We want a walk-behind broadcast spreader for homeowners with a decent-sized lawn: fertilizer and seed in summer, ice melt in winter. The cheap ones rust out or throw everything to one side. Plan on 30,000 a year at a factory cost of about $45. It should hold at least 30 litres and carry 30 kg, weigh no more than 12 kg empty, and go through a 700 mm garden gate. At a normal 1.3 m/s walk I want a pass at least 1.8 m wide, even left and right, and up to 30 g/m² at full flow.

People shut off at every turn and then need exactly the same rate back without looking, with one hand and under 25 N. It mustn't scrub the grass when it turns, and it has to stand by itself while it's being filled. Assume somebody yanks a full one out of a rut with 150 N on the grips. It lives in a damp shed with salt and fertilizer dust on it.

Use the tyre we already buy for our hand trucks: 10 x 2.75-5, 254 mm across, 70 mm wide, 126.2 mm bead seat at 5 degrees, 172 kPa, with a bent TR87 valve. It ships in a carton, so the buyer must be able to put the handle end on with two ordinary spanners. We're a tube and plastics shop. Our press can squash a tube but can't fold one into a section, and assembly is done by hand at simple benches, so no fiddly alignment please.

The designer's answer:

**What the load really is**

The brief asks for 30 litres and 30 kg. People fill to the brim, so the hopper's own volume sets the load. Mine comes out at 33 litres, and a dense product at 1.1 kg/l makes that 36.3 kg, or 356 N. I size the structure for that. Rock salt for ice, at about 1.2 kg/l, adds about 8% to the axle's load. The second case is 150 N on the grips, and the third is a full machine parked and leaning on its support.

**A wide hopper above the wheels**

The tyres are 254 mm across, so their tops stand 127 mm above the axle. If the hopper sits between them it has 446 mm at most, and for the same volume it must be about a third deeper. I put its floor 216 mm above the axle instead and let it spread over the wheels. It becomes 596 mm wide, 358 mm long and 322 mm deep, with its rim 665 mm off the ground. The wheels are 586 mm over the tyres, so neither wastes gate width.

Sheet steel would rust from the first scratch. The hopper is one polypropylene moulding with a 3 mm wall. Its sloping sides give the mould its draft, and the rim turns down and stays open below, so the mould needs no slides. A flat ledge rests on the frame and takes six M6 bolts with large washers. A loose moulded screen lies on the ledge and stops lumps.

**Throwing 1.8 metres**

The impeller's tray lies 277 mm above the ground, so a granule falls for 0.24 s. The vanes reach about 95 mm. At 1.3 m/s the axle turns at 98 rpm. Geared up 3:1, the vane tips move at 2.9 m/s and throw about 0.7 m to each side, which is too little. At 4.5:1 the impeller turns at 440 rpm, the tips reach 4.4 m/s and the throw is about 1.04 m a side, or 2.1 m in all. So I take a 54-tooth bevel wheel and a 12-tooth pinion, module 1.75, in acetal and glass-filled nylon. Moulded gears serve the cost.

The gear case rides on the axle, and the upright shaft, guided in the hopper floor, keeps it from turning. That saves a bracket and its alignment.

Driving both wheels would need a differential, or the tyres would scrub in turns. I drive only the left wheel, through an M6 bolt across its hub. The right one runs free behind a washer and split pin. Both use the same moulded rim.

**Metering, and finding the rate again**

Clockwise vanes carry the granules round before they let go. The outlet therefore lies behind the shaft with its narrow end to the right, and the gate uncovers that end first. It is about 660 mm² fully open. A stainless slide runs in a polypropylene plate under the floor. The track is open behind and ends over the drop hole in front, so dust has no pocket to pack into.

A notched lever would offer only fixed rates. Mine swings 44 degrees and is held by a nylon friction washer, set for 15 N at the grip. A stop clamps anywhere along a curved slot, beside a scale. The user shuts the gate, turns, and swings the lever back to the stop by feel. A link, a 6 mm rod and a crank turn that swing into 25 mm of slide travel. A torsion spring takes up the play toward shut.

**Tube, squashed where it helps**

The frame is one 22 x 2 mm tube, bent into a level U that curves down to the axle. Its ends are pressed flat and drilled for the axle bushes, which saves two brackets and their welds. The handles are made the same way: a folded channel would hug the column better, but the press can't make one. Each handle's lower end is a flat strap, and the two straps bolt on either side of the column.

The axle is 16 x 3 mm tube. With the machine's own weight, less the wheels, each end carries about 215 N, 92 mm outside the frame: 19.8 N·m. The gear's pin hole leaves about 249 mm³ of section modulus, so the stress is 80 MPa against 355 for the steel. But it reverses with every turn, and fatigue at the hole isn't worked out yet; the axle may have to be thicker. A solid bar would add 0.35 kg for only 13% more strength there.

A 150 N pull acts 568 mm from the bolt that stays the column to the cross rod: 85 N·m. The 22 x 2 mm column has 363 mm³ left at that 6.4 mm hole, which gives 235 MPa, so it is S355 as well. The cross rod sees about 620 N in the middle of 310 mm, or 165 MPa at its hole. That is acceptable in S235.

For parking, a bent tube leg lets the machine lean back 14 degrees. The fill's middle then lies about 100 mm behind the axle and the foot 224 mm behind it, so it stands. The foot takes about 215 N, 165 mm behind the crossbar, which puts 38 MPa in the leg's two sides against 235. Held level, the foot clears the ground by 58 mm. The leg's crossbar has two-bolt end plates, because the leg tries to twist it.

**Making and building it**

At 30,000 a year, moulds and stamping dies pay. Flat steel parts are pierced and blanked; tubes are sawn or bent, then drilled in jigs. Leg and column parts are welded and powder coated, and small steel parts are zinc plated. Tyres, fasteners, spring pins, plugs and threaded inserts are bought.

The chassis is built on the axle. The frame slides on with the bevel wheel between its eyes, the gear's pin is pressed with V-blocks beside the hub, and the bushes follow. Then come the greased gear case, shaft and impeller. The hopper, with its gate already fitted, is lowered over the shaft and bolted down. Cross rod, leg, column, handles and lever follow, then the control rod, whose zero is set by sliding the gauge plate on its slots. The wheels go on last.

**Check against the brief**

- Capacity: met, 33 litres. Load: not shown until the axle's fatigue is worked out. With 36.3 kg the axle is at 80 MPa, and the frame's rear bend, with the same 215 N acting 120 mm from it on each side, at about 45.
- Mass: estimated at 9.8 kg against 12, to be weighed.
- Gate: met, 596 mm in 700.
- Pass width: 2.1 m by the sum above, to be tested.
- Evenness: to be tested with catch pans. It shifts with the granules' friction, so if they show a lean, the outlet needs an adjustable shutter.
- 30 g/m²: I estimate 38 or more fully open, to be tested. Flow doesn't follow walking speed, so a slow walker spreads thicker.
- Lever: set to 15 N at its nut against 25, to be tested with a full hopper. Returning to the rate: the stop repeats the lever's place; that the flow repeats is to be shown by weighing.
- Turning and standing: met.
- 150 N on the grips: column and cross rod pass on paper; the whole joint is to be pull-tested.
- Tyre: missed so far. The seat fits, but the bead passes the flange only with levers. At 172 kPa a rim in plain polypropylene works close to its long-term limit, and one that bursts can hurt whoever is pumping the tyre. Both rims are therefore moulded in polypropylene with 30% glass. Before release their wall, now 4.2 mm, must be worked out for this grade's creep in a warm shed, and the rims must come through a warm storage trial under pressure. The model doesn't have a wall sized for creep yet.
- Corrosion: plastic, stainless, zinc and powder coat; to be tested in salt.
- Carton: met. Five M6 bolts and the rod's lower nut free the upper half, all with 10 mm spanners.
- $45: not costed; parts, moulds and labour must be priced before release. One driven wheel, squashed tube ends, shared rims and plastic gears serve it.

Some weak spots stay open, and the model has no cure for them yet. The grips stand at 850 mm, which keeps the bending in the column down, but a tall user will tip the hopper forward; the handles need a second height. There is no clutch, so pushing hard against a jammed impeller can strip the gears; the drive needs a shear pin. A stone in the outlet can bend the control rod if the lever is forced; the rod needs a spring link that gives first.

design.py (build123d, millimetres) builds the pieces and their assembly, and ends with product, the parts list, where each made piece names the folder of its shop programs. Its other words: bodies: what moves as one, the first standing still; joins: how the copies of a body hold; joints: a tree, each at 0 in the pose drawn; stops: copies that meet at the end of a range; loops: pins that close a linkage; couples: gears, screws, belts and cables; rolls: how it runs on the floor; springs: their two ends; order: each copy with the way it comes from, and how far; show: about six seconds of the product at work; comes_out: pulls right out; along: threaded on before the wire is fixed; in_place: wound, tied or threaded where it sits; carries: the load of its use; yearly: how many are made in a year; spec: the ratings, loads, sizes and flows of such a product. Part 1 of 2:

FILE: design.py
"""Walk-behind broadcast spreader."""
import math

from build123d import *

# Places are measured from the middle of the axle with the hopper level; the spreader runs toward -x.


def polar(radius, angle):
    return Vector(radius, 0).rotate(Axis.Z, angle)


def slant(x, z, angle):
    """A frame whose X rises at this angle toward the rear."""
    return Location((x, 0, z), (0, -angle, 0))


def facing(point, way, x_dir=None):
    """A frame at the point whose Z points this way."""
    return Location(Plane(origin=point, x_dir=x_dir, z_dir=way))


def spot(frame, *point):
    return (frame * Pos(*point)).position


SIDES = (-1, 1)
UP, DOWN, LEFT, RIGHT, FORE, AFT = (0, 0, 1), (0, 0, -1), (0, -1, 0), (0, 1, 0), (-1, 0, 0), (1, 0, 0)
ON_BASE = (Align.CENTER, Align.CENTER, Align.MIN)
HANGING = (Align.CENTER, Align.CENTER, Align.MAX)

# Stock and fits
TUBE, TUBE_WALL, FRAME_WALL, COLUMN_WALL, HANDLE_WALL = 22, 1.5, 2, 2, 2
SHEET, PLATE, LEVER_T = 1.9, 3.04, 3.42  # 14, 11 and 10 gauge
WALL, DRAFT, BORE_DRAFT, SEAT_L = 3, 1, 0.6, 2.8  # mouldings
TAPER, BORE_TAPER = math.tan(math.radians(DRAFT)), math.tan(math.radians(BORE_DRAFT))
M4_HOLE, M6_HOLE, M6_CLOSE, M6_WIDE, PIVOT_HOLE = 4.5, 6.6, 6.4, 7, 6.3
WASHER_T, M4_WASHER_T, PLAY = 1.6, 1, 0.2

# Wheels and axle
WHEEL_D, TYRE_W, TREAD_W, TREAD_DEEP, TREAD_COUNT, TREAD_GROOVE = 254, 70, 62, 3, 52, 3
TRACK, WHEEL_TURN = 516, 60
CASING, BEAD_GRIP = 5, 0.25  # the beads are tight on their seats
RIM_D, RIM_W, RIM_WALL, RIM_LIP, WELL_D = 148, 50, 4.2, 5.5, 108  # the lip stiffens the flange against the tyre's pressure
BEAD_D, BEAD_TAPER, BEAD_SEAT = 126.2, 5, (11.5, 18)  # ETRTO code 5 bead seat; the tyre goes on by way of the well
RIM_SEAT = [(WELL_D / 2, 7), (BEAD_D / 2 - (BEAD_SEAT[1] - BEAD_SEAT[0]) * math.tan(math.radians(BEAD_TAPER)), BEAD_SEAT[0]), (BEAD_D / 2, BEAD_SEAT[1]),
            (BEAD_D / 2 + 3, RIM_W / 2 - RIM_WALL - 0.1), (RIM_D / 2, RIM_W / 2 - RIM_WALL + 0.1)]
SIDEWALL_RING = 92, 33.5
RIB_COUNT, RIB_T = 6, 2.6
VALVE_HOLE, VALVE_D, VALVE_POCKET = 10.2, 7.7, 6.5  # for a TR87 bent valve
VALVE_PLACE = facing((WELL_D / 2 - RIM_WALL, 0, WALL / 2), AFT)
HUB_D, HUB_OUT, HUB_IN, HUB_BOLT = 25, 21, 46, 38
HUB_FLATS, HUB_FLAT_L = 22, 15  # seats for the wheel bolt's washers
AXLE_D, AXLE_WALL, AXLE_FIT, AXLE_BORE = 16, 3, 16.1, 16.3
AXLE_WASHER_T, SPLIT_PIN_D = 3, 4
HUB_END = TRACK / 2 + HUB_OUT
SPLIT_PIN_Y = HUB_END + AXLE_WASHER_T + SPLIT_PIN_D / 2 + PLAY
AXLE_ENDS = (-HUB_END, SPLIT_PIN_Y + 7)
EYE_D, BUSH_L, BUSH_FLANGE, BUSH_FLANGE_T, SPACER_D = 20, 10, 26, 2, 22
BUSH_BORE, END_PLAY = 16.5, 0.6  # the bore closes when pressed in and damp; play at both ends of each spacer takes up the frame's scatter

# Frame
FRAME_Y, FRAME_Z, FRAME_FRONT, FRAME_SLOPE, FRAME_R = 166, 291, -104, 60, 65
EYE_END, EYE_FLAT = 20, 50
DIAGONAL = slant(0, 0, FRAME_SLOPE)
FRAME_CORNER = FRAME_Z / math.tan(math.radians(FRAME_SLOPE))
FRAME_PATH = [spot(DIAGONAL, -EYE_END, -FRAME_Y, 0), Vector(FRAME_CORNER, -FRAME_Y, FRAME_Z), Vector(FRAME_FRONT, -FRAME_Y, FRAME_Z)]
FRAME_PATH += [Vector(p.X, -p.Y, p.Z) for p in reversed(FRAME_PATH)]
REAR_BEND = FRAME_CORNER - FRAME_R / math.tan(math.radians(FRAME_SLOPE / 2)), FRAME_Z - FRAME_R
CROSS_ROD = spot(slant(*REAR_BEND, 36), FRAME_R, 0, 0)
CROSS_ROD_L = 2 * FRAME_Y - TUBE
HOPPER_BOLTS = [(x, side * y) for x, y in ((FRAME_FRONT, 70), (-15, FRAME_Y), (31, FRAME_Y)) for side in SIDES]

# Crossbar and leg
CROSSBAR_UP, CROSSBAR_BACK = 81, 3
CROSSBAR = spot(DIAGONAL, CROSSBAR_UP, 0, -CROSSBAR_BACK)
CROSSBAR_L = 2 * (FRAME_Y - PLATE) - TUBE
END_PLATE_L, END_PLATE_W, END_BOLT = 64, 28, 22
END_BOLTS = [DIAGONAL * facing((CROSSBAR_UP + along * END_BOLT, side * (FRAME_Y + TUBE / 2), 0), (0, side, 0)) for side in SIDES for along in SIDES]
FOOT_BOLTS = (-40, 0, 40)
LEG_Y, LEG_NOTCH, VENT_D = 85, 5, 3
LEG_REACH, PARK_ANGLE = 245, 14  # parked, it leans back on the leg; held level, it lifts the foot clear of mown grass
PARKED = Location((0, 0, WHEEL_D / 2), (0, PARK_ANGLE, 0))
FOOT_Z = (TUBE / 2 - WHEEL_D / 2 + polar(LEG_REACH, PARK_ANGLE).Y) / polar(1, PARK_ANGLE).X
LEG_RUN = Vector(LEG_REACH, 0, FOOT_Z) - CROSSBAR
LEG = slant(CROSSBAR.X, CROSSBAR.Z, math.degrees(math.atan2(LEG_RUN.Z, LEG_RUN.X)))
LEG_PATH = [Vector(LEG_NOTCH, -LEG_Y), Vector(LEG_RUN.length, -LEG_Y), Vector(LEG_RUN.length, LEG_Y), Vector(LEG_NOTCH, LEG_Y)]
LEG_VENT = facing((50, -LEG_Y, TUBE_WALL - TUBE / 2), DOWN)  # lets the air out at welding

# Column: LOWER starts at the foot plate, UPPER at the lowest handle bolt
FOOT_FRONT, FOOT_REAR, FOOT_W = 30, 93, 100
FOOT_TOP = CROSSBAR.Z + TUBE / 2 + PLATE
LOWER_SLOPE, UPPER_SLOPE, KNEE, UPPER_RUN = 73, 52, 358, 202
LOWER = slant(FOOT_REAR - 1, FOOT_TOP - PLATE, LOWER_SLOPE)
UPPER = LOWER * slant(KNEE, 0, UPPER_SLOPE - LOWER_SLOPE) * Pos(UPPER_RUN, 0, 0)
STAY = spot(LOWER.inverse(), *CROSS_ROD)  # the cross rod, along and ahead of the column
STAY_L, STAY_D, SADDLE_DEEP = STAY.Z - TUBE, 15, 2.4  # an M6 stay bolt leaves both tubes enough section
SUPPORT_BELOW, JOINT, JOINT_BOLT = 15, 285, 30  # knock-down joint
SPIGOT_D, SPIGOT_L = 17.46, 100
EAR_W, EAR_L, EAR_RELIEF, EAR_HOLES = 24, 50, 3.5, [(side * 14, 24) for side in SIDES]
COLUMN_TOP = 105
COLUMN_PATH = [spot(UPPER.inverse() * LOWER, JOINT, 0, 0), Vector(-UPPER_RUN, 0, 0), Vector(COLUMN_TOP, 0, 0)]

HANDLE_BOLTS = (0, 72, 120)
STRAP_ENDS = -12, 136
HANDLE_Y, STRAP_Y = TUBE / 2 + HANDLE_WALL, TUBE / 2 + 2 * HANDLE_WALL
HANDLE_RISE, HANDLE_R, HANDLE_SWEEP, HANDLE_END = 200, 37, 12, 184
GRIP_D, GRIP_BORE, GRIP_L = 27, 21.4, 118
BLOCK_SIDE, BLOCK_BOSS = 2 * (HANDLE_BOLTS[2] - COLUMN_TOP), 13

# Hopper: rows of height, half length, half width, corner radius
FLOOR_Z, LEDGE_Z, STEP_Z, LIP_Z, TOP_Z = 216, FRAME_Z + TUBE / 2, 411, 526, 538
FUNNEL = (FLOOR_Z, 55, 52, 12), (283, 86, 151, 46)
LOWER_WALL = (LEDGE_Z, 118, 180, 46), (STEP_Z, 138, 226, 46)
UPPER_WALL = (STEP_Z, 144, 232, 48), (TOP_Z, 169, 288, 50)
LIP = (LIP_Z, 179, 298, 59)
FILL = 356  # newtons of fertilizer
# The outlet opens from its narrow end. This lies to the right, so that the clockwise vanes throw a fan straight ahead at every setting.
OUTLET = [(15, 8), (25, -14), (36, -26), (32, 0), (36, 26), (15, 24)]
GATE_SCREWS = [(x, side * 38) for x in (-12, 42) for side in SIDES]
SCREEN_T, SCREEN_H, SCREEN_PITCH, SCREEN_BAR, SCREEN_MESHES, SCREEN_NOTCH = 2.5, 10, 18, 2.6, (7, 12), 20

# Gear case
MODULE, WHEEL_TEETH, PINION_TEETH, FACE, SHIFT, BACKLASH, PRESSURE = 1.75, 54, 12, 11, 0.35, 0.3, 20
CONE = MODULE * math.hypot(WHEEL_TEETH, PINION_TEETH) / 2
PINION_ANGLE = math.degrees(math.atan(PINION_TEETH / WHEEL_TEETH))
PITCH_LINE, GEAR_SPAN = slant(0, 0, -PINION_ANGLE), (1 - FACE / CONE, 1.04)
GEAR_ROOTS = [spot(PITCH_LINE, CONE, 0, -MODULE * (1.25 + SHIFT)) * (k - 0.02) for k in GEAR_SPAN]
PINION_HEEL = MODULE * WHEEL_TEETH / 2
DRIVE_PIN, DRIVE_PIN_FREE = 3, 3.5  # ISO 8752 pins grip the steel; the plastic hubs pass them at their free size
GEAR_R, GEAR_HUB_D, GEAR_PIN_Y = 46.5, 24, 6
PINION_TOP, PINION_HUB_D, PINION_PIN_Z = 58, 17.5, 53
CASE_R, CASE_W, CASE_BOSS_D, CASE_BOSS_Y, CASE_LAP = 57, 42, 23, 28, 1.4
CASE_SCREWS = [(side * 64, 0) for side in SIDES] + [(a * 18, b * 27) for a in SIDES for b in SIDES]
SCREW_HOLE, SCREW_PILOT, SCREW_BOSS, SCREW_BOSS_L = 3.9, 2.7, 8, 13
NECK_D, NECK_SEAT, NECK_TOP, COLLAR_D, COLLAR_SCREW_X = 33, 64, 71, 38, 21
COLLAR_TOP, COLLAR_RING = NECK_TOP + WALL, 2
NECK_BORE, CRADLE_Z, CRADLE_FLOOR, CRADLE_Y, CRADLE_WALL, GUSSET_L = 28.4, 30, 16.5, (-6, 10), 2.4, 76

# Shaft and impeller
SHAFT_D, SHAFT_FIT, SHAFT_BORE = 10, 10.1, 10.25
SHAFT_ENDS, R_PIN_Z = (CRADLE_FLOOR + 2 * PLAY, 252), 245
SLEEVE_D, SLEEVE_BORE, SLEEVE_L, SLEEVE_FLANGE = 14, 10.4, 8, 18  # its flange lies between floor and gate plate
IMPELLER_Z, IMPELLER_SIDE, TRAY_T, VANE_H, VANE_T, VANE_OFFSET = 150, 138, 2.5, 15, 2.6, 6.5
IMPELLER_HUB_D, IMPELLER_HUB, IMPELLER_SCREW = 17, (-16, 30), -10
SCREW_Z = IMPELLER_Z + IMPELLER_SCREW

# Gauge and lever: X forward of the lever's pivot, Y up the column, Z to the right
PIVOT_UP, PIVOT_FORE = 61, 23
GAUGE = UPPER * facing((PIVOT_UP, STRAP_Y, PIVOT_FORE), RIGHT, UP)
GAUGE_R, GAUGE_BACK, GAUGE_ENDS = 94, -35, (-80, 31)
STOP_R, STOP_D, STOP_L, STOP_BOLT_L, STOP_NECK, WINDOW_W, ROD_SLOT_X = 74, 14, 10, 25, 6, 14, 44
STOP_SQUARE = 6.5  # takes the largest square neck of a DIN 603 M6 bolt
TICK_COUNT, TICK_R, TICK_W, TICK_DEEP = 11, 83, 0.8, 0.2
LEVER_W, LEVER_PIN_R, LEVER_CRANK, LEVER_L, LEVER_TAB, LEVER_HOLE = 18, 42, 36, 138, 52, 110
LEVER_SHUT, LEVER_POSE, LEVER_ZERO, LEVER_OPEN = -20, -7, -4, 24  # shut lies just past the link's dead centre; the outlet begins to open at zero
LEVER_PIN = polar(LEVER_PIN_R, -LEVER_CRANK)
LEVER_Z = SHEET + 2 * WASHER_T
LEVER_GRIP_L, LEVER_GRIP_WALL = 38, 2
STOP_LEAD = math.degrees(math.asin((LEVER_PIN.Y + LEVER_W / 2 + STOP_D / 2) / STOP_R))
STOP_ANGLES = LEVER_SHUT + STOP_LEAD, LEVER_OPEN + STOP_LEAD
LINK_L, LINK_W = 30, 14
LINK_Z = LEVER_Z - PLAY - SHEET
ROD_D, ROD_R, ROD_THREAD, ROD_RUN, ROD_ELBOW = 6, 8, 10, 120, 27
ROD_Y = STRAP_Y + LINK_Z + 1 + ROD_R  # each end's bend is its shoulder

# Gate
GATE_T, GATE_W, GATE_FRONT, SLIDE_T, SLIDE_W, SLIDE_FRONT = 4, 90, -22, 1.21, 62, 11.5
TRACK_DEEP, TRACK_W, TRACK_FRONT, OVERTRAVEL = 1.6, SLIDE_W + 0.6, 8, 2
GUIDE_ENDS, GUIDE_OVER, GUIDE_T = (62, 98), 3, 2.4
SLIDE_Z = FLOOR_Z - (TRACK_DEEP + SLIDE_T) / 2
CRANK_Y = STRAP_Y + LINK_Z
FUNNEL_SLOPE = math.degrees(math.atan2(FUNNEL[1][0] - FLOOR_Z, FUNNEL[1][1] - FUNNEL[0][1]))
BASE_UP, BASE_OFF, BASE_ENDS, BASE_FLANGE = 40, 12, (-10, 21), 24
BASE = slant(FUNNEL[0][1], FLOOR_Z, FUNNEL_SLOPE) * facing((BASE_UP, CRANK_Y - SHEET - PLAY / 2, -BASE_OFF), RIGHT, AFT)
BASE_SCREWS = [(x, -15) for x in (-2, 13)]
ARBOR_D, ARBOR_L = 12, 10
CRANK_POSE, CRANK_R, CRANK_ANGLE, FINGER_L, FINGER_D = 19, 23.5, -52, 32.7, 12  # the finger's middle stays level with the slide or above it
CRANK = facing((BASE.position.X, CRANK_Y, BASE.position.Z), RIGHT, DOWN) * Rot(0, 0, CRANK_POSE)
CRANK_PIN = polar(CRANK_R, CRANK_ANGLE)
WIRE, COIL_D, COIL_PITCH, COILS, HOOK_R, HOOK_HOLE, HOOK_ANGLE, PRELOAD = 1.4, 15, 1.6, 3, 16, 3, -25, 30
BASE_HOOK_END, CRANK_HOOK_END = -5, -1  # both tips stand well past their plates, since the hooks lean and rise under load


def rod_pin(lever):
    """The rod's upper pin in the gauge's straight slot, at this angle of the lever."""
    pin = LEVER_PIN.rotate(Axis.Z, lever)
    return Vector(ROD_SLOT_X, pin.Y - math.sqrt(LINK_L**2 - (ROD_SLOT_X - pin.X) ** 2))


def finger_x(lever):
    """Where the crank's finger holds the slide, at this angle of the lever."""
    top, posed = (spot(CRANK.inverse() * GAUGE, *rod_pin(a)) for a in (lever, LEVER_POSE))
    rod, reach = math.hypot(posed.X - CRANK_PIN.X, posed.Y - CRANK_PIN.Y), math.hypot(top.X, top.Y)
    pin = math.atan2(top.Y, top.X) % math.tau + math.acos((reach**2 + CRANK_R**2 - rod**2) / (2 * reach * CRANK_R))
    return spot(CRANK, *polar(FINGER_L, math.degrees(pin) - CRANK_ANGLE)).X


FINGER_SHUT, FINGER_POSE, FINGER_OPEN = (finger_x(a) for a in (LEVER_SHUT, LEVER_POSE, LEVER_OPEN))
STROKE = FINGER_OPEN - FINGER_SHUT
SLIDE_REAR = FINGER_SHUT + FINGER_D
GATE_REAR = SLIDE_REAR + STROKE
ROD_TOP, ROD_FOOT = spot(GAUGE, *rod_pin(LEVER_POSE)), spot(CRANK, *CRANK_PIN)
ROD_PATH = [ROD_TOP, spot(GAUGE, *rod_pin(LEVER_POSE) - Vector(0, ROD_RUN)), ROD_FOOT + Vector(ROD_ELBOW, 0, 0), ROD_FOOT]
ROD_PATH = [ROD_TOP - Vector(0, 11, 0), *(Vector(p.X, ROD_Y, p.Z) for p in ROD_PATH), ROD_FOOT - Vector(0, 11, 0)]


# ---- Tubes and rods

def bent(points, radius, d, wall=0):
    """Round stock bent through these corners."""
    with BuildPart() as stock:
        with BuildLine():
            FilletPolyline(*points, radius=radius)
        with BuildSketch(Plane(points[0], z_dir=points[1] - points[0])):
            Circle(d / 2)
            if wall:
                Circle(d / 2 - wall, mode=Mode.SUBTRACT)
        sweep()
    return stock.part


def straight(d, wall, start, end):
    """A length of tube along Z."""
    with BuildPart() as tube:
        with BuildSketch(Plane.XY.offset(start)):
            Circle(d / 2)
            Circle(d / 2 - wall, mode=Mode.SUBTRACT)
        extrude(amount=end - start)
    return tube.part


def drill(d, places, length=60):
    """Drills to subtract, centred on each place along its Z."""
    with BuildPart() as holes:
        with Locations(*places):
            Cylinder(d / 2, length)
    return holes.part


FLARE = 1.2 * TUBE


def pressed_end(length, wall):
    """A tube's end pressed shut, from its tip along Z; thin along X."""
    wide = math.pi * (TUBE - wall) / 2 + wall
    with BuildPart() as end:
        for inset, mode in ((0, Mode.ADD), (wall, Mode.SUBTRACT)):
            with BuildSketch(Plane.XY.offset(length)):
                SlotOverall(wide - 2 * inset, max(2 * (wall - inset), 0.2), rotation=90)
            with BuildSketch(Plane.XY.offset(length + FLARE)):
                Circle(TUBE / 2 - inset)
            loft(mode=mode)
        with BuildSketch():
            SlotOverall(wide, 2 * wall, rotation=90)
        extrude(amount=length)
    return end.part


def make_frame():
    rise = (FRAME_PATH[1] - FRAME_PATH[0]).normalized()
    round_from = rise * (EYE_FLAT + FLARE)
    with BuildPart() as frame:
        add(bent([FRAME_PATH[0] + round_from, *FRAME_PATH[1:-1], FRAME_PATH[-1] + round_from], FRAME_R, TUBE, FRAME_WALL))
        with Locations(*[facing(tip, rise, RIGHT) for tip in (FRAME_PATH[0], FRAME_PATH[-1])]):
            add(pressed_end(EYE_FLAT, FRAME_WALL))
        for d, places in FRAME_HOLES:
            add(drill(d, places), mode=Mode.SUBTRACT)
    return frame.part


FRAME_HOLES = [(EYE_D, [facing((0, side * FRAME_Y, 0), (0, side, 0)) for side in SIDES]),
               (M6_HOLE, [Pos(x, y, FRAME_Z) for x, y in HOPPER_BOLTS]
                + [facing(CROSS_ROD + (0, side * FRAME_Y, 0), (0, side, 0)) for side in SIDES]
                + [seat * Pos(0, 0, -TUBE / 2) for seat in END_BOLTS])]


def make_cross_rod():
    with BuildPart() as rod:
        add(straight(TUBE, TUBE_WALL, -CROSS_ROD_L / 2, CROSS_ROD_L / 2))
        add(drill(M6_HOLE, [facing((0, 0, 0), AFT)]), mode=Mode.SUBTRACT)
    return rod.part


CROSSBAR_HOLES = [facing((0, 0, z), polar(1, FRAME_SLOPE - 180)) for z in FOOT_BOLTS]


def make_crossbar():
    with BuildPart() as bar:
        add(straight(TUBE, TUBE_WALL, -CROSSBAR_L / 2, CROSSBAR_L / 2))
        add(drill(M6_HOLE, CROSSBAR_HOLES), mode=Mode.SUBTRACT)
    return bar.part


def make_leg():
    with BuildPart() as leg:
        add(bent(LEG_PATH, FRAME_R, TUBE, TUBE_WALL))
        add(drill(TUBE, [facing((0, 0, 0), RIGHT)], CROSSBAR_L), mode=Mode.SUBTRACT)  # notched for the crossbar
        add(drill(VENT_D, [LEG_VENT], 10), mode=Mode.SUBTRACT)
    return leg.part


SUPPORT_HOLES = STAY.X, JOINT - JOINT_BOLT


def make_support_tube():  # its foot stays open, to drain the column
    with BuildPart() as tube:
        add(straight(TUBE, COLUMN_WALL, -SUPPORT_BELOW, JOINT))
        add(drill(M6_CLOSE, [facing((0, 0, z), AFT) for z in SUPPORT_HOLES]), mode=Mode.SUBTRACT)
    return tube.part


def make_spigot():
    with BuildPart() as spigot:
        add(straight(SPIGOT_D, COLUMN_WALL, -SPIGOT_L / 2, SPIGOT_L / 2))
        add(drill(M6_HOLE, [facing((0, 0, side * JOINT_BOLT), AFT) for side in SIDES]), mode=Mode.SUBTRACT)
    return spigot.part


COLUMN_HOLES = [UPPER.inverse() * LOWER * Pos(JOINT + JOINT_BOLT, 0, 0)] + [facing((x, 0, 0), RIGHT) for x in HANDLE_BOLTS[:2]]


def make_column():
    with BuildPart() as column:
        add(bent(COLUMN_PATH, FRAME_R, TUBE, COLUMN_WALL))
        add(drill(M6_HOLE, COLUMN_HOLES), mode=Mode.SUBTRACT)
    return column.part


def handle_path(side):
    corner, reach = Vector(HANDLE_RISE, side * HANDLE_Y), polar(HANDLE_END, HANDLE_SWEEP)
    return [Vector(STRAP_ENDS[0], side * HANDLE_Y), corner, corner + (0, side * reach.X, -reach.Y)]


def handle_holes(side):
    return [facing((x, side * HANDLE_Y, 0), (0, side, 0)) for x in HANDLE_BOLTS]


def make_handle(side):
    tip, *corners = handle_path(side)
    length = STRAP_ENDS[1] - STRAP_ENDS[0]
    with BuildPart() as handle:
        add(bent([tip + (length + FLARE, 0, 0), *corners], HANDLE_R, TUBE, HANDLE_WALL))
        with Locations(facing(tip, AFT, (0, side, 0))):
            add(pressed_end(length, HANDLE_WALL))
        add(drill(M6_HOLE, handle_holes(side), TUBE), mode=Mode.SUBTRACT)
    return handle.part


def make_left_handle():
    return make_handle(-1)


def make_right_handle():
    return make_handle(1)


def make_grip():
    return straight(GRIP_D, (GRIP_D - GRIP_BORE) / 2, -GRIP_L, 0)


AXLE_HOLES = [(M6_HOLE, HUB_BOLT - TRACK / 2), (DRIVE_PIN, GEAR_PIN_Y), (SPLIT_PIN_D, SPLIT_PIN_Y)]


def make_axle():
    with BuildPart() as axle:
        add(straight(AXLE_D, AXLE_WALL, *AXLE_ENDS))
        for d, z in AXLE_HOLES:
            add(drill(d, [facing((0, 0, z), AFT)]), mode=Mode.SUBTRACT)
    return axle.part


SHAFT_HOLES = [(DRIVE_PIN, PINION_PIN_Z), (M4_HOLE, SCREW_Z), (3.2, R_PIN_Z)]


def make_shaft():
    with BuildPart() as shaft:
        with BuildSketch(Plane.XY.offset(SHAFT_ENDS[0])):
            Circle(SHAFT_D / 2)
        extrude(amount=SHAFT_ENDS[1] - SHAFT_ENDS[0])
        for d, z in SHAFT_HOLES:
            add(drill(d, [facing((0, 0, z), AFT)]), mode=Mode.SUBTRACT)
    return shaft.part


def make_control_rod():
    return bent(ROD_PATH, ROD_R, ROD_D)


# The spring's hooks bear on the sides of their holes; it winds tighter as the gate opens.
HOOK_SHIFT = math.degrees((HOOK_HOLE - WIRE - 0.06) / 2 / HOOK_R)
HOOK_TURN = spot(BASE.inverse() * CRANK, *polar(HOOK_R, HOOK_ANGLE))

HOOKS = -HOOK_SHIFT, math.degrees(math.atan2(HOOK_TURN.Y, HOOK_TURN.X)) + HOOK_SHIFT
LEG_ANGLE = math.degrees(math.acos(COIL_D / 2 / HOOK_R))

COIL_ANGLE = 360 * COILS + (HOOKS[0] - HOOKS[1] - 2 * LEG_ANGLE) % 360
COIL_Z = 2 * SHEET + 1.6
COIL_TOP = COIL_Z + COIL_PITCH * COIL_ANGLE / 360
SPRING_LEGS = [[polar(HOOK_R, hook) + (0, 0, end), polar(HOOK_R, hook) + (0, 0, z), polar(COIL_D / 2, hook + turn) + (0, 0, z)]
               for hook, turn, end, z in ((HOOKS[0], -LEG_ANGLE, BASE_HOOK_END, COIL_TOP), (HOOKS[1], LEG_ANGLE, CRANK_HOOK_END, COIL_Z))]


def make_gate_spring():
    with BuildPart() as spring:
        add(straight(COIL_D + WIRE + 0.1, WIRE + 0.1, COIL_Z - WIRE / 2 - 0.05, COIL_TOP + WIRE / 2 + 0.05))
        for leg in SPRING_LEGS:
            add(bent(leg, 2 * WIRE, WIRE))
    return spring.part


# ---- Stampings

def make_foot_plate():
    with BuildPart() as plate:
        with BuildSketch():
            with Locations(((FOOT_FRONT + FOOT_REAR) / 2, 0)):
                RectangleRounded(FOOT_REAR - FOOT_FRONT, FOOT_W, 4)
            with Locations((LOWER.position.X + TUBE / 2 - 0.5, 0)):
                SlotOverall(2 * TUBE, TUBE, mode=Mode.SUBTRACT)  # takes the leaning support tube
            with Locations(*[(CROSSBAR.X, y) for y in FOOT_BOLTS]):
                Circle(M6_HOLE / 2, mode=Mode.SUBTRACT)
        extrude(amount=PLATE)
    return plate.part


def make_end_plate():
    with BuildPart() as plate:
        with BuildSketch():
            RectangleRounded(END_PLATE_L, END_PLATE_W, 8)
            with Locations(*[(side * END_BOLT, -CROSSBAR_BACK) for side in SIDES]):
                Circle(M6_HOLE / 2, mode=Mode.SUBTRACT)
        extrude(amount=PLATE)
    return plate.part


def make_ear():
    """Welded along its -X half; the other half stands clear of the mating tube and its weld."""
    with BuildPart() as ear:
        with BuildSketch() as outline:
            with Locations((0, TUBE / 2 + EAR_W / 2)):
                Rectangle(EAR_L, EAR_W)
            with Locations((-1, TUBE / 2)):
                Rectangle(EAR_L, EAR_RELIEF, align=Align.MIN, mode=Mode.SUBTRACT)
            fillet(outline.vertices(), 1.6)
            with Locations(*EAR_HOLES):
                Circle(M6_WIDE / 2, mode=Mode.SUBTRACT)
        extrude(amount=PLATE)
    return ear.part


TICKS = [(TICK_R + (k % 5 == 0), 4 + 2 * (k % 5 == 0), STOP_ANGLES[1] - k * (LEVER_OPEN - LEVER_ZERO) / (TICK_COUNT - 1)) for k in range(TICK_COUNT)]


def make_gauge_plate():
    head_play = math.degrees((WINDOW_W / 2 - 5.8) / LEVER_PIN_R)  # the link bolt's head stops the lever at shut
    with BuildPart() as gauge:
        with BuildSketch() as outline:
            with Locations((GAUGE_BACK, GAUGE_ENDS[0])):
                Rectangle(GAUGE_R - GAUGE_BACK + 1, GAUGE_ENDS[1] - GAUGE_ENDS[0], align=Align.MIN)
            Circle(GAUGE_R, mode=Mode.INTERSECT)
            fillet(outline.vertices().group_by(Axis.Y)[0] + outline.vertices().group_by(Axis.Y)[-1], 6)
            Circle(PIVOT_HOLE / 2, mode=Mode.SUBTRACT)
            SlotArc(CenterArc((0, 0), STOP_R, STOP_ANGLES[1] + 2, -51, mode=Mode.PRIVATE), M6_HOLE, mode=Mode.SUBTRACT)
            SlotArc(CenterArc((0, 0), LEVER_PIN_R, LEVER_SHUT - LEVER_CRANK + head_play, LEVER_OPEN - LEVER_SHUT, mode=Mode.PRIVATE), WINDOW_W, mode=Mode.SUBTRACT)
            with Locations((rod_pin(LEVER_SHUT) + rod_pin(LEVER_OPEN)) / 2):
                SlotCenterToCenter(20, M6_HOLE, rotation=90, mode=Mode.SUBTRACT)
            with Locations(*[(-PIVOT_FORE, x - PIVOT_UP) for x in HANDLE_BOLTS[:2]]):
                SlotCenterToCenter(8, M6_HOLE, rotation=90, mode=Mode.SUBTRACT)  # to set zero
        extrude(amount=SHEET)
        with BuildSketch(Plane.XY.offset(SHEET)):
            for radius, length, angle in TICKS:
                with Locations(polar(radius, angle)):
                    Rectangle(length, TICK_W, rotation=angle)
        extrude(amount=-TICK_DEEP, mode=Mode.SUBTRACT)
    return gauge.part


def lever_flat(length):
    """The lever's outline, with its arm this long."""
    with BuildSketch() as flat:
        SlotCenterPoint(LEVER_PIN / 2, LEVER_PIN, LEVER_W)
        with Locations(LEVER_PIN):
            Rectangle(length - LEVER_PIN.X, LEVER_W, align=(Align.MIN, Align.CENTER))
        with Locations((0, 0), LEVER_PIN, (LEVER_HOLE, LEVER_PIN.Y)):
            Circle(PIVOT_HOLE / 2, mode=Mode.SUBTRACT)
    return flat.sketch


def make_lever():
    t = LEVER_T
    with BuildPart() as lever:
        extrude(lever_flat(LEVER_L - 2 * t), amount=t)
        with BuildSketch(Plane.XZ.offset(-LEVER_PIN.Y)):
            with BuildLine():
                FilletPolyline((LEVER_L - 3 * t, t / 2), (LEVER_L - t / 2, t / 2), (LEVER_L - t / 2, LEVER_TAB), radius=1.5 * t)
            trace(line_width=t)
        extrude(amount=LEVER_W / 2, both=True)
        fillet(lever.edges().filter_by(Axis.X).group_by(Axis.Z)[-1], 2)
    return lever.part


def make_link():
    with BuildPart() as link:
        with BuildSketch():
            SlotCenterPoint((LINK_L / 2, 0), (0, 0), LINK_W)
            with Locations((0, 0), (LINK_L, 0)):
                Circle(PIVOT_HOLE / 2, mode=Mode.SUBTRACT)
        extrude(amount=SHEET)
    return link.part


def make_gate_crank():
    with BuildPart() as crank:
        with BuildSketch():
            with BuildLine():
                Polyline(polar(10, 80), (FINGER_L - 8, 2.5), (FINGER_L, 2.5), (FINGER_L, -2.5), (FINGER_L - 10, -2.5),
                         CRANK_PIN + polar(7.5, 5), CRANK_PIN + polar(7.5, -135), polar(10, -135), close=True)
            make_face()
            for centre, radius in (((0, 0), 10), (CRANK_PIN, 7.5), ((FINGER_L, 0), FINGER_D / 2)):
                with Locations(centre):
                    Circle(radius)
            for centre, d in (((0, 0), ARBOR_D + 0.3), (CRANK_PIN, PIVOT_HOLE), (polar(HOOK_R, HOOK_ANGLE), HOOK_HOLE)):
                with Locations(centre):
                    Circle(d / 2, mode=Mode.SUBTRACT)
        extrude(amount=SHEET)
    return crank.part


def base_ear():
    """The spring base's flat ear, up to its bend; its edge slopes away from the cross rod."""
    low, high = BASE_ENDS
    with BuildSketch() as ear:
        Polygon((low, 2 * SHEET - BASE_OFF), (high, 2 * SHEET - BASE_OFF), (high, 3.5), (4, 8), (low, 8), align=None)
        fillet(ear.vertices().filter_by_position(Axis.Y, 0, 10), 4)
        Circle(M6_HOLE / 2, mode=Mode.SUBTRACT)
        with Locations((HOOK_R, 0)):
            Circle(HOOK_HOLE / 2, mode=Mode.SUBTRACT)
    return ear.sketch


def make_spring_base():
    t = SHEET
    with BuildPart() as base:
        with BuildSketch(Plane.YZ.offset(BASE_ENDS[0])):
            with BuildLine():
                FilletPolyline((2.5 * t - BASE_OFF, t / 2), (t / 2 - BASE_OFF, t / 2), (t / 2 - BASE_OFF, -BASE_FLANGE), radius=1.5 * t)
            trace(line_width=t)
        extrude(amount=BASE_ENDS[1] - BASE_ENDS[0])
        fillet(base.edges().filter_by(Axis.Y).group_by(Axis.Z)[0], 4)
        extrude(base_ear(), amount=t)
        add(drill(M4_HOLE, [facing((x, -BASE_OFF, z), RIGHT) for x, z in BASE_SCREWS]), mode=Mode.SUBTRACT)
    return base.part


def make_slide():
    with BuildPart() as slide:
        with BuildSketch():
            with Locations(((SLIDE_FRONT + SLIDE_REAR) / 2, 0)):
                RectangleRounded(SLIDE_REAR - SLIDE_FRONT, SLIDE_W, 1.5)
            with Locations((FINGER_SHUT, CRANK_Y + SHEET / 2)):
                RectangleRounded(FINGER_D + PLAY, SHEET + 1.5, 0.6, mode=Mode.SUBTRACT)
        extrude(amount=SLIDE_T)
    return slide.part


# ---- Mouldings

def inside(rows, wall, lifts):
    """Two rows of a sloping wall, moved in by its thickness and up by the lifts."""
    low, high = rows
    slopes = [(high[i] - low[i]) / (high[0] - low[0]) for i in (1, 2)]
    return [(row[0] + lift, *(row[i + 1] + s * lift - wall * math.hypot(1, s) for i, s in enumerate(slopes)), row[3] - wall) for row, lift in zip(rows, lifts)]


def hopper_body(wall=0):
    """All that lies this far inside the hopper's outer face."""
    funnel = inside(FUNNEL, wall, (wall, wall / 3))
    throat = funnel[1], (LEDGE_Z + wall, *(size + 1 for size in funnel[1][1:]))
    with BuildPart() as body:
        for rows in (funnel, throat, inside(LOWER_WALL, wall, (wall, wall)), inside(UPPER_WALL, wall, (wall, wall or -WALL / 2))):
            for z, half_l, half_w, radius in rows:
                with BuildSketch(Plane.XY.offset(z)):
                    RectangleRounded(2 * half_l, 2 * half_w, radius)
            loft(ruled=True)
    return body.part


def hopper_lip(wall=0):
    """All that lies this far under the turned rim's outer face."""
    z, half_l, half_w, radius = LIP
    with BuildPart() as lip:
        with BuildSketch(Plane.XY.offset(z)):
            RectangleRounded(2 * (half_l - wall), 2 * (half_w - wall), radius - wall)
        extrude(amount=TOP_Z - z - wall)
        fillet(lip.edges().group_by(Axis.Z)[-1], 10.5 - wall)
    return lip.part


BASE_SCREW_PLACES = [BASE * facing((x, -BASE_OFF - WALL, z), LEFT) for x, z in BASE_SCREWS]


def make_hopper(drilled=True):
    with BuildPart() as hopper:
        add(hopper_lip())
        add(hopper_lip(WALL), mode=Mode.SUBTRACT)
        add(hopper_body())
        add(hopper_body(WALL), mode=Mode.SUBTRACT)
        with BuildSketch(Plane.XY.offset(FLOOR_Z)) as floor:
            Polygon(*OUTLET, align=None)
            fillet(floor.vertices(), 2)
            Circle(SLEEVE_D / 2)
            with Locations(*GATE_SCREWS):
                Circle(M4_HOLE / 2)
        extrude(amount=WALL, mode=Mode.SUBTRACT)
        add(drill(M6_HOLE, [Pos(x, y, LEDGE_Z) for x, y in HOPPER_BOLTS], 4 * WALL), mode=Mode.SUBTRACT)
        if drilled:
            add(drill(M4_HOLE, BASE_SCREW_PLACES, 20), mode=Mode.SUBTRACT)
    return hopper.part


def make_screen():  # a grid of deep diagonal bars that bridges the throat
    _, half_l, half_w, radius = LOWER_WALL[0]
    length, width = (count * SCREEN_PITCH * math.sqrt(2) for count in SCREEN_MESHES)
    with BuildPart() as bar:
        with BuildSketch(Plane.YZ):
            Trapezoid(SCREEN_BAR, SCREEN_H, 90 - DRAFT, align=(Align.CENTER, Align.MIN))
        extrude(amount=width, both=True)
    with BuildPart() as grid:
        for angle in (45, -45):
            with Locations(Rot(0, 0, angle)), GridLocations(0, SCREEN_PITCH, 1, sum(SCREEN_MESHES) - 1):
                add(bar.part)
        Box(length + 1, width + 1, SCREEN_H, align=ON_BASE, mode=Mode.INTERSECT)
    with BuildPart() as screen:
        with BuildSketch():
            RectangleRounded(2 * half_l - 8, 2 * half_w - 7, radius - 2)
            for x, y in HOPPER_BOLTS:
                SlotCenterPoint((x, y) + (Vector(-10, 0) if x == FRAME_FRONT else Vector(0, math.copysign(10, y))), (x, y), SCREEN_NOTCH, mode=Mode.SUBTRACT)
        extrude(amount=SCREEN_T)
        for side, mode in ((1, Mode.ADD), (-1, Mode.SUBTRACT)):  # the wall round the grid
            with BuildSketch():
                RectangleRounded(length + (1 + side) * SCREEN_BAR, width + (1 + side) * SCREEN_BAR, 2 + side)
            extrude(amount=SCREEN_H, taper=side * DRAFT, mode=mode)
        add(grid.part)
    return screen.part


def guide_windows():
    """Under the guides: they let dirt out of the track, and the mould's steel in."""
    with BuildPart() as windows:
        with BuildSketch():
            with Locations(*[(sum(GUIDE_ENDS) / 2, side * (TRACK_W / 2 - GUIDE_OVER / 2)) for side in SIDES]):
                Rectangle(GUIDE_ENDS[1] - GUIDE_ENDS[0] + 1, GUIDE_OVER + 1)
        extrude(amount=-GATE_T, taper=-DRAFT)
    return windows.part


def make_gate_plate():
    """The track runs out at the rear, and ends over the drop hole at the front, so the slide sweeps it clean both ways."""
    (outlet_front, _), (outlet_rear, outlet_side) = OUTLET[0], OUTLET[4]
    with BuildPart() as plate:
        with BuildSketch():
            with Locations(((GATE_FRONT + GATE_REAR) / 2, 0)):
                RectangleRounded(GATE_REAR - GATE_FRONT, GATE_W, 4)
        extrude(amount=-GATE_T, taper=DRAFT)
        with BuildSketch():  # the slide's track, and the seat of the sleeve's flange
            with Locations((TRACK_FRONT, 0)):
                Rectangle(GATE_REAR, TRACK_W, align=(Align.MIN, Align.CENTER))
            SlotCenterPoint((TRACK_FRONT / 2, 0), (0, 0), SLEEVE_FLANGE + 2 * PLAY)
        extrude(amount=-TRACK_DEEP, mode=Mode.SUBTRACT)
        with BuildSketch():  # guides hold the slide down behind the hopper's floor
            with Locations(*[(sum(GUIDE_ENDS) / 2, side * (TRACK_W + 1) / 2) for side in SIDES]):
                RectangleRounded(GUIDE_ENDS[1] - GUIDE_ENDS[0], 2 * GUIDE_OVER + 1, 1)
        extrude(amount=GUIDE_T)
        add(guide_windows(), mode=Mode.SUBTRACT)
        with BuildSketch():
            with Locations((TRACK_FRONT, 0)):
                Rectangle(outlet_front - TRACK_FRONT, TRACK_W, align=(Align.MIN, Align.CENTER))
                Rectangle(outlet_rear + 1 - TRACK_FRONT, 2 * (outlet_side + 1), align=(Align.MIN, Align.CENTER))
            with Locations(((FINGER_SHUT + FINGER_OPEN) / 2, CRANK_Y + SHEET / 2)):
                RectangleRounded(STROKE + FINGER_D + 2 * OVERTRAVEL, SHEET + 3, 1)
            Circle(SHAFT_D / 2 + 0.6)
            with Locations(*GATE_SCREWS):
                Circle(M4_HOLE / 2)
        extrude(amount=-GATE_T, taper=-BORE_DRAFT, mode=Mode.SUBTRACT)
    return plate.part


def cored(d, narrow, wide):
    """A hole with draft, of this diameter at its narrow end."""
    with BuildPart() as core:
        with BuildSketch(Plane.XY.offset(narrow)):
            Circle(d / 2)
        extrude(amount=wide - narrow, taper=-BORE_DRAFT)
    return core.part


def push_fit(d, length):
    """A plug that hangs from z = 0: a parallel seat, then a lead-in."""
    with BuildPart() as plug:
        Cylinder(d / 2, SEAT_L, align=HANGING)
        extrude(plug.faces().sort_by(Axis.Z)[0], amount=length - SEAT_L, taper=2 * DRAFT)
    return plug.part


def bush(bore, d, length, flange, flange_t):
    """A plain bearing that hangs from its flange."""
    with BuildPart() as part:
        Cylinder(flange / 2, flange_t, align=ON_BASE)
        add(push_fit(d, length))
        add(cored(bore, flange_t, -length), mode=Mode.SUBTRACT)
    return part.part


def make_axle_bush():
    return bush(BUSH_BORE, EYE_D + 0.1, BUSH_L, BUSH_FLANGE, BUSH_FLANGE_T)


def make_shaft_sleeve():
    return bush(SLEEVE_BORE, SLEEVE_D + 0.1, SLEEVE_L, SLEEVE_FLANGE, TRACK_DEEP)


SPACER_Y = FRAME_Y + FRAME_WALL + BUSH_FLANGE_T + END_PLAY


def make_wheel_spacer():
    length = TRACK / 2 - HUB_IN - SPACER_Y - END_PLAY
    with BuildPart() as spacer:
        Cone(SPACER_D / 2, SPACER_D / 2 - length * BORE_TAPER, length, align=ON_BASE)
        add(cored(AXLE_BORE, length, 0), mode=Mode.SUBTRACT)
    return spacer.part


def make_column_spacer():
    """Its crossed saddles bed on the support tube and the cross rod."""
    end = STAY_L / 2 + SADDLE_DEEP
    with BuildPart() as spacer:
        add(hub(STAY_D, -end, end))
        for side, along in zip(SIDES, (AFT, RIGHT)):
            add(drill(TUBE, [facing((0, 0, side * STAY.Z / 2), along)]), mode=Mode.SUBTRACT)
            add(cored(M6_HOLE, 0, side * end), mode=Mode.SUBTRACT)
    return spacer.part


def make_stop_spacer():  # the bolt's square neck keeps its pointer on the scale
    with BuildPart() as spacer:
        Cone(STOP_D / 2, STOP_D / 2 - STOP_L * BORE_TAPER, STOP_L, align=ON_BASE)
        with BuildSketch():
            Polygon((STOP_D / 2 - 2, -3.5), (TICK_R - STOP_R, -TICK_W / 2), (TICK_R - STOP_R, TICK_W / 2), (STOP_D / 2 - 2, 3.5), align=None)
        extrude(amount=2)
        Box(STOP_SQUARE, STOP_SQUARE, SEAT_L, align=ON_BASE, mode=Mode.SUBTRACT)
        add(cored(1.5 * STOP_NECK, SEAT_L, STOP_L), mode=Mode.SUBTRACT)
    return spacer.part


def make_handle_block():
    """Shuts the column's top, and gives both straps a flat seat at the upper bolt."""
    with BuildPart() as block:
        with BuildSketch():
            RectangleRounded(BLOCK_SIDE, BLOCK_SIDE, WALL)
            RectangleRounded(BLOCK_SIDE - 2 * WALL, BLOCK_SIDE - 2 * WALL, 1, mode=Mode.SUBTRACT)
            Rectangle(BLOCK_SIDE - WALL, RIB_T)
            Rectangle(RIB_T, BLOCK_SIDE - WALL)
            Circle(BLOCK_BOSS / 2)
            Circle(M6_HOLE / 2, mode=Mode.SUBTRACT)
        extrude(amount=TUBE / 2, taper=BORE_DRAFT)
        mirror(about=Plane.XY)
    return block.part


def make_lever_grip():
    with BuildPart() as grip:
        with BuildSketch():
            RectangleRounded(LEVER_T + 2 * LEVER_GRIP_WALL + 0.8, LEVER_W + 2 * LEVER_GRIP_WALL, 2.5)
        extrude(amount=LEVER_GRIP_L, taper=BORE_DRAFT)
        fillet(grip.edges().group_by(Axis.Z)[-1], 1.5)
        Box(LEVER_T - 0.2, LEVER_W - 0.6, LEVER_GRIP_L - LEVER_GRIP_WALL, align=ON_BASE, mode=Mode.SUBTRACT)
    return grip.part


def hub(d, low, high):
    """A boss that tapers both ways from z = 0."""
    with BuildPart() as part:
        for end in (low, high):
            with BuildSketch():
                Circle(d / 2)
            extrude(amount=end, taper=BORE_DRAFT)
    return part.part


def make_impeller(drilled=True):
    corner = IMPELLER_SIDE / math.sqrt(2) - 2
    skew = math.degrees(math.atan(VANE_OFFSET / corner))
    with BuildPart() as vane:
        with BuildSketch(Plane.XZ) as side:
            Rectangle(corner - 1, VANE_H, align=Align.MIN)
            fillet(side.vertices().group_by(Axis.X)[-1].sort_by(Axis.Y)[-1], 3)
        extrude(amount=VANE_T, both=True)
        with BuildSketch():
            with Locations((0.5, 0)):
                Rectangle(corner - 2, VANE_T, align=(Align.MIN, Align.CENTER))
        extrude(amount=VANE_H, taper=DRAFT, mode=Mode.INTERSECT)
    with BuildPart() as impeller:
        with BuildSketch():
            RectangleRounded(IMPELLER_SIDE, IMPELLER_SIDE, 4)
        extrude(amount=-TRAY_T)
        add(hub(IMPELLER_HUB_D, *IMPELLER_HUB))
        with PolarLocations(0, 4, 45 - skew):
            with Locations((0, VANE_OFFSET)):
                add(vane.part)
        if drilled:
            Hole(SHAFT_FIT / 2)
            add(drill(M4_HOLE, [facing((0, 0, IMPELLER_SCREW), AFT)]), mode=Mode.SUBTRACT)
    return impeller.part


def drafted_prism(half_w, height):
    """A slab along X whose sides lean in from z = 0."""
    with BuildPart() as slab:
        with BuildSketch(Plane.YZ):
            Trapezoid(2 * half_w, height, 90 - DRAFT, align=(Align.CENTER, Align.MIN))
        extrude(amount=height, both=True)
    return slab.part


def drum(wall=0):
    """All that lies this far inside one half of the gear case."""
    with BuildPart() as half:
        Cylinder(CASE_R - wall, CASE_W, rotation=(90, 0, 0))
        add(drafted_prism(CASE_W / 2 - wall, CASE_R + 1), mode=Mode.INTERSECT)
        fillet(half.edges().filter_by(GeomType.ELLIPSE), 4 - wall)
    return half.part


def case_half():
    with BuildPart() as half:
        Cylinder(CASE_BOSS_D / 2, 2 * CASE_BOSS_Y + 1, rotation=(90, 0, 0))
        add(drafted_prism(CASE_BOSS_Y, CASE_BOSS_D), mode=Mode.INTERSECT)
        add(drum())
        with BuildSketch():  # flange and lugs
            RectangleRounded(2 * CASE_R + 5, CASE_W + 6, 5)
            for x, y in CASE_SCREWS:
                SlotCenterPoint((x, y / 2) if y else (x / 2, 0), (x, y), SCREW_BOSS + 2)
        extrude(amount=WALL)
        add(drum(WALL), mode=Mode.SUBTRACT)
    return half.part

def case_lap(width):
    """The lip round the joint that keeps the grease in."""
    with BuildPart() as lap:
        with BuildSketch():
            RectangleRounded(2 * (CASE_R - WALL + width), CASE_W - 2 * (WALL - width), 1 + width)
            RectangleRounded(2 * (CASE_R - WALL), CASE_W - 2 * WALL, 1, mode=Mode.SUBTRACT)
            Rectangle(AXLE_BORE + 2, CASE_W, mode=Mode.SUBTRACT)
        extrude(amount=-width)
    return lap.part

def make_case_bottom():
    with BuildPart() as case:
        add(case_half())
        add(case_lap(CASE_LAP - PLAY))
        with Locations(*CASE_SCREWS):
            Cone(SCREW_BOSS / 2, SCREW_BOSS / 2 - SCREW_BOSS_L * TAPER, SCREW_BOSS_L, align=ON_BASE)
            add(cored(SCREW_PILOT, SCREW_BOSS_L - 2, 0), mode=Mode.SUBTRACT)
        add(drill(AXLE_BORE, [facing((0, 0, 0), RIGHT)]), mode=Mode.SUBTRACT)
    return case.part


def neck_bore():
    """The pinion's way in, and the socket for the shaft's foot."""
    with BuildPart() as bore:
        with BuildSketch(Plane.XY.offset(NECK_TOP)):
            Circle(NECK_BORE / 2)
        extrude(amount=CRADLE_Z - NECK_TOP, taper=BORE_DRAFT)
        add(cored(SHAFT_BORE, CRADLE_FLOOR, CRADLE_Z))
    return bore.part


def cradle():
    """Hangs under the neck. With bearings here and in the collar, the shaft keeps the case from turning with the axle."""
    top, low = CASE_R - WALL / 2, CRADLE_Z - WALL
    with BuildPart() as part:
        for z, length, thickness in ((top, GUSSET_L, CRADLE_WALL), (low, NECK_BORE, CRADLE_WALL - 0.6)):
            with BuildSketch(Plane.XY.offset(z)):
                Rectangle(length, thickness)
        loft()
        add(drum(WALL / 2), mode=Mode.INTERSECT)
        with BuildSketch(Plane.XY.offset(top)):
            with Locations((0, sum(CRADLE_Y) / 2)):
                Rectangle(2 * NECK_D, CRADLE_Y[1] - CRADLE_Y[0])
            Circle(NECK_D / 2, mode=Mode.INTERSECT)
        extrude(amount=low - top, taper=BORE_DRAFT)
        with BuildSketch(Plane.XY.offset(CRADLE_Z)):
            Circle(SHAFT_BORE / 2 + CRADLE_WALL)
        extrude(amount=CRADLE_FLOOR - CRADLE_WALL - CRADLE_Z, taper=BORE_DRAFT)
    return part.part


def make_case_top():
    with BuildPart() as case:
        with BuildSketch(Plane.XY.offset(NECK_TOP)):
            Circle(NECK_D / 2)
        extrude(amount=-25, taper=-BORE_DRAFT)
        with BuildSketch(Plane.XY.offset(NECK_SEAT)):
            SlotCenterToCenter(2 * COLLAR_SCREW_X, SCREW_BOSS - 1)
        extrude(amount=-SCREW_BOSS_L - 1, taper=-DRAFT)
        add(drum(WALL / 2), mode=Mode.SUBTRACT)
        add(case_half())
        add(cradle())
        add(neck_bore(), mode=Mode.SUBTRACT)
        with BuildSketch():
            RectangleRounded(2 * (CASE_R - WALL + CASE_LAP), CASE_W - 2 * (WALL - CASE_LAP), 1 + CASE_LAP)
        extrude(amount=CASE_LAP, mode=Mode.SUBTRACT)
        with Locations(*[(side * COLLAR_SCREW_X, 0, NECK_SEAT) for side in SIDES]):
            add(cored(SCREW_PILOT, -10, 0), mode=Mode.SUBTRACT)
        add(drill(SCREW_HOLE, [Pos(x, y, 0) for x, y in CASE_SCREWS], 10), mode=Mode.SUBTRACT)
        add(drill(AXLE_BORE, [facing((0, 0, 0), RIGHT)]), mode=Mode.SUBTRACT)
    return case.part


COLLAR_EAR = 4


def make_collar():
    """Shuts the neck, guides the shaft and takes the pinion's thrust."""
    with BuildPart() as collar:
        with BuildSketch(Plane.XY.offset(NECK_SEAT)):
            Circle(COLLAR_D / 2)
        extrude(amount=COLLAR_TOP - NECK_SEAT, taper=DRAFT)
        with BuildSketch(Plane.XY.offset(NECK_SEAT)):
            SlotCenterToCenter(2 * COLLAR_SCREW_X, SCREW_BOSS)
        extrude(amount=COLLAR_EAR, taper=DRAFT)
        with BuildSketch(Plane.XY.offset(NECK_SEAT)):
            Circle(NECK_D / 2 + 0.2)
        extrude(amount=NECK_TOP - NECK_SEAT + 0.1, taper=BORE_DRAFT, mode=Mode.SUBTRACT)
        with Locations((0, 0, COLLAR_TOP)):  # the bearing stands proud, above spilt granules
            add(hub(SHAFT_BORE + 2 * WALL, PINION_TOP + PLAY - COLLAR_TOP, COLLAR_RING))
        add(cored(SHAFT_BORE, COLLAR_TOP + COLLAR_RING, PINION_TOP), mode=Mode.SUBTRACT)
        with Locations(*[(side * COLLAR_SCREW_X, 0, NECK_SEAT + COLLAR_EAR) for side in SIDES]):
            add(cored(SCREW_HOLE, -COLLAR_EAR, 0), mode=Mode.SUBTRACT)
            Cone(3.5, 3.7, 10, align=ON_BASE, mode=Mode.SUBTRACT)  # room for the screw's head
    return collar.part


def make_bevel_wheel(drilled=True):
    """The apex of its cone lies at the origin."""
    flank = math.tan(math.radians(PRESSURE))
    half = MODULE * (math.pi / 4 - SHIFT * flank) - BACKLASH / 4
    tip, root = MODULE * (1 - SHIFT), -MODULE * (1.25 + SHIFT)
    inner, heel = GEAR_ROOTS
    with BuildPart() as tooth:
        for k in GEAR_SPAN:
            with BuildSketch(Plane(PITCH_LINE * facing((k * CONE, 0, 0), AFT, RIGHT))):
                Polygon(*[(k * side * (half - h * flank), k * h) for side, h in ((-1, root - 0.5), (1, root - 0.5), (1, tip), (-1, tip))], align=None)
        loft()
    with BuildPart() as wheel:
        with BuildSketch(Plane.XZ):
            Polygon((0, inner.Z - WALL), (inner.X, inner.Z - WALL), (GEAR_R - 2, heel.Z - WALL), (heel.X, heel.Z - WALL),
                    (heel.X, heel.Z), (inner.X, inner.Z), (0, inner.Z), align=None)
        revolve()
        with PolarLocations(0, WHEEL_TEETH):
            add(tooth.part)
        with Locations((0, 0, heel.Z - WALL - 1)):
            Cone(GEAR_R, GEAR_R - 20 * TAPER, 20, align=ON_BASE, mode=Mode.INTERSECT)
        half_l = CASE_W / 2 - WALL - 0.5
        with Locations((0, 0, inner.Z - 1)):
            add(hub(GEAR_HUB_D, 1 - half_l - inner.Z, 1 + half_l - inner.Z))
        if drilled:
            Hole(AXLE_FIT / 2)
            add(drill(DRIVE_PIN_FREE, [facing((0, 0, GEAR_PIN_Y), AFT)]), mode=Mode.SUBTRACT)
    return wheel.part


def make_pinion(drilled=True):
    """Involute teeth on the back cone, drawn toward the apex at the origin."""
    cos, sin, _ = polar(1, PINION_ANGLE)
    pressure = math.radians(PRESSURE)
    pitch = MODULE * PINION_TEETH / 2 / cos
    base, tip, root = pitch * math.cos(pressure), pitch + MODULE * (1 + SHIFT), pitch - MODULE * (1.25 - SHIFT)
    half = (MODULE * (math.pi / 4 + SHIFT * math.tan(pressure)) - BACKLASH / 4) / pitch + math.tan(pressure) - pressure

    def flank(r, turn, side, z):
        roll = math.acos(min(base / r, 1))
        angle = half - math.tan(roll) + roll + (0.01 if r < base else 0)
        return polar(r * cos * z / (CONE / cos - r * sin), turn + side * math.degrees(angle / cos))

    step = 360 / PINION_TEETH
    with BuildPart() as pinion:
        for z in (PINION_HEEL - FACE * cos, PINION_HEEL):
            with BuildSketch(Plane.XY.offset(z)):
                with BuildLine():
                    for turn in (k * step for k in range(PINION_TEETH)):
                        for side in SIDES:
                            Line(flank(root, turn, side, z), flank(base, turn, side, z))
                            ThreePointArc(*[flank(r, turn, side, z) for r in (base, (pitch + tip) / 2 - 0.4, tip)])
                        Line(flank(tip, turn, -1, z), flank(tip, turn, 1, z))
                        Line(flank(root, turn, 1, z), flank(root, turn + step, -1, z))
                make_face()
        loft(ruled=True)
        with BuildSketch(Plane.XY.offset(PINION_HEEL)):
            Circle(PINION_HUB_D / 2)
        extrude(amount=PINION_TOP - PINION_HEEL, taper=DRAFT)
        if drilled:
            Hole(SHAFT_FIT / 2, PINION_TOP)
            add(drill(DRIVE_PIN_FREE, [facing((0, 0, PINION_PIN_Z), AFT)]), mode=Mode.SUBTRACT)
    return pinion.part


def both_sides(points):
    """A section that is symmetric about z = 0, from the points of its upper half."""
    return points + [(r, -z) for r, z in reversed(points)]


def valve_pocket(radius, past):
    """A half-round bulge in the web, which runs this far past the inside of the well."""
    well = WELL_D / 2 - RIM_WALL
    with BuildPart() as pocket:
        with BuildSketch(Plane.XY.offset(WALL / 2)):
            with BuildLine():
                nose = CenterArc((well - 11, 0), radius, 90, 90)
                Polyline(nose @ 1, (well + past, 0), (well + past - radius * TAPER * 2, radius), nose @ 0)
            make_face()
        revolve(axis=Axis((0, 0, WALL / 2), FORE), revolution_arc=180)
    return pocket.part


def make_rim(drilled=True):
    """+Z is inboard."""
    well, bead, lip = WELL_D / 2 - RIM_WALL, BEAD_D / 2 - RIM_WALL, RIM_D / 2 - RIM_WALL
    with BuildPart() as rib:
        with BuildSketch(Plane.XZ):
            with BuildLine():
                edge = Spline((HUB_D / 2 - 2, 19), (28, 16), (44, 9), (bead + 1, 18), tangents=((1, 0), (1, 1)))
                Polyline(edge @ 1, (bead + 1, 12.5), (well + 1, 7.5), (well + 1, 0), (HUB_D / 2 - 2, 0), edge @ 0)
            make_face()
        extrude(amount=RIB_T, both=True)
        add(drafted_prism(RIB_T / 2, BEAD_D / 2), mode=Mode.INTERSECT)
        mirror(about=Plane.XY)
    with BuildPart() as rim:
        with BuildSketch(Plane.XZ) as section:
            face = [(RIM_D / 2, RIM_W / 2 + RIM_LIP), (lip + 0.6, RIM_W / 2 + RIM_LIP), (lip + 0.4, RIM_W / 2), (bead + 5.6, RIM_W / 2),
                    (bead + 0.1, 20), (bead - 0.4, 14), (well + 0.2, 9.5), (well, WALL / 2), (0, WALL / 2)]
            Polygon(*both_sides(RIM_SEAT + face), align=None)
            fillet(section.vertices().filter_by_position(Axis.X, well + 0.1, RIM_D / 2), 1.5)
        revolve()
        add(hub(HUB_D, -HUB_OUT, HUB_IN))
        with BuildSketch(Plane.XY.offset(HUB_IN)):
            Rectangle(HUB_D + 1, HUB_D)
            Rectangle(HUB_FLATS, HUB_D, mode=Mode.SUBTRACT)
        extrude(amount=-HUB_FLAT_L, mode=Mode.SUBTRACT)
        with PolarLocations(0, RIB_COUNT, 180 / RIB_COUNT):
            add(rib.part)
        add(valve_pocket(VALVE_POCKET + WALL, 1))
        add(valve_pocket(VALVE_POCKET, -0.3), mode=Mode.SUBTRACT)
        if drilled:
            Hole(AXLE_BORE / 2)
            add(drill(M6_HOLE, [facing((0, 0, HUB_BOLT), AFT)]), mode=Mode.SUBTRACT)
            add(drill(VALVE_HOLE, [VALVE_PLACE], 12), mode=Mode.SUBTRACT)
    return rim.part
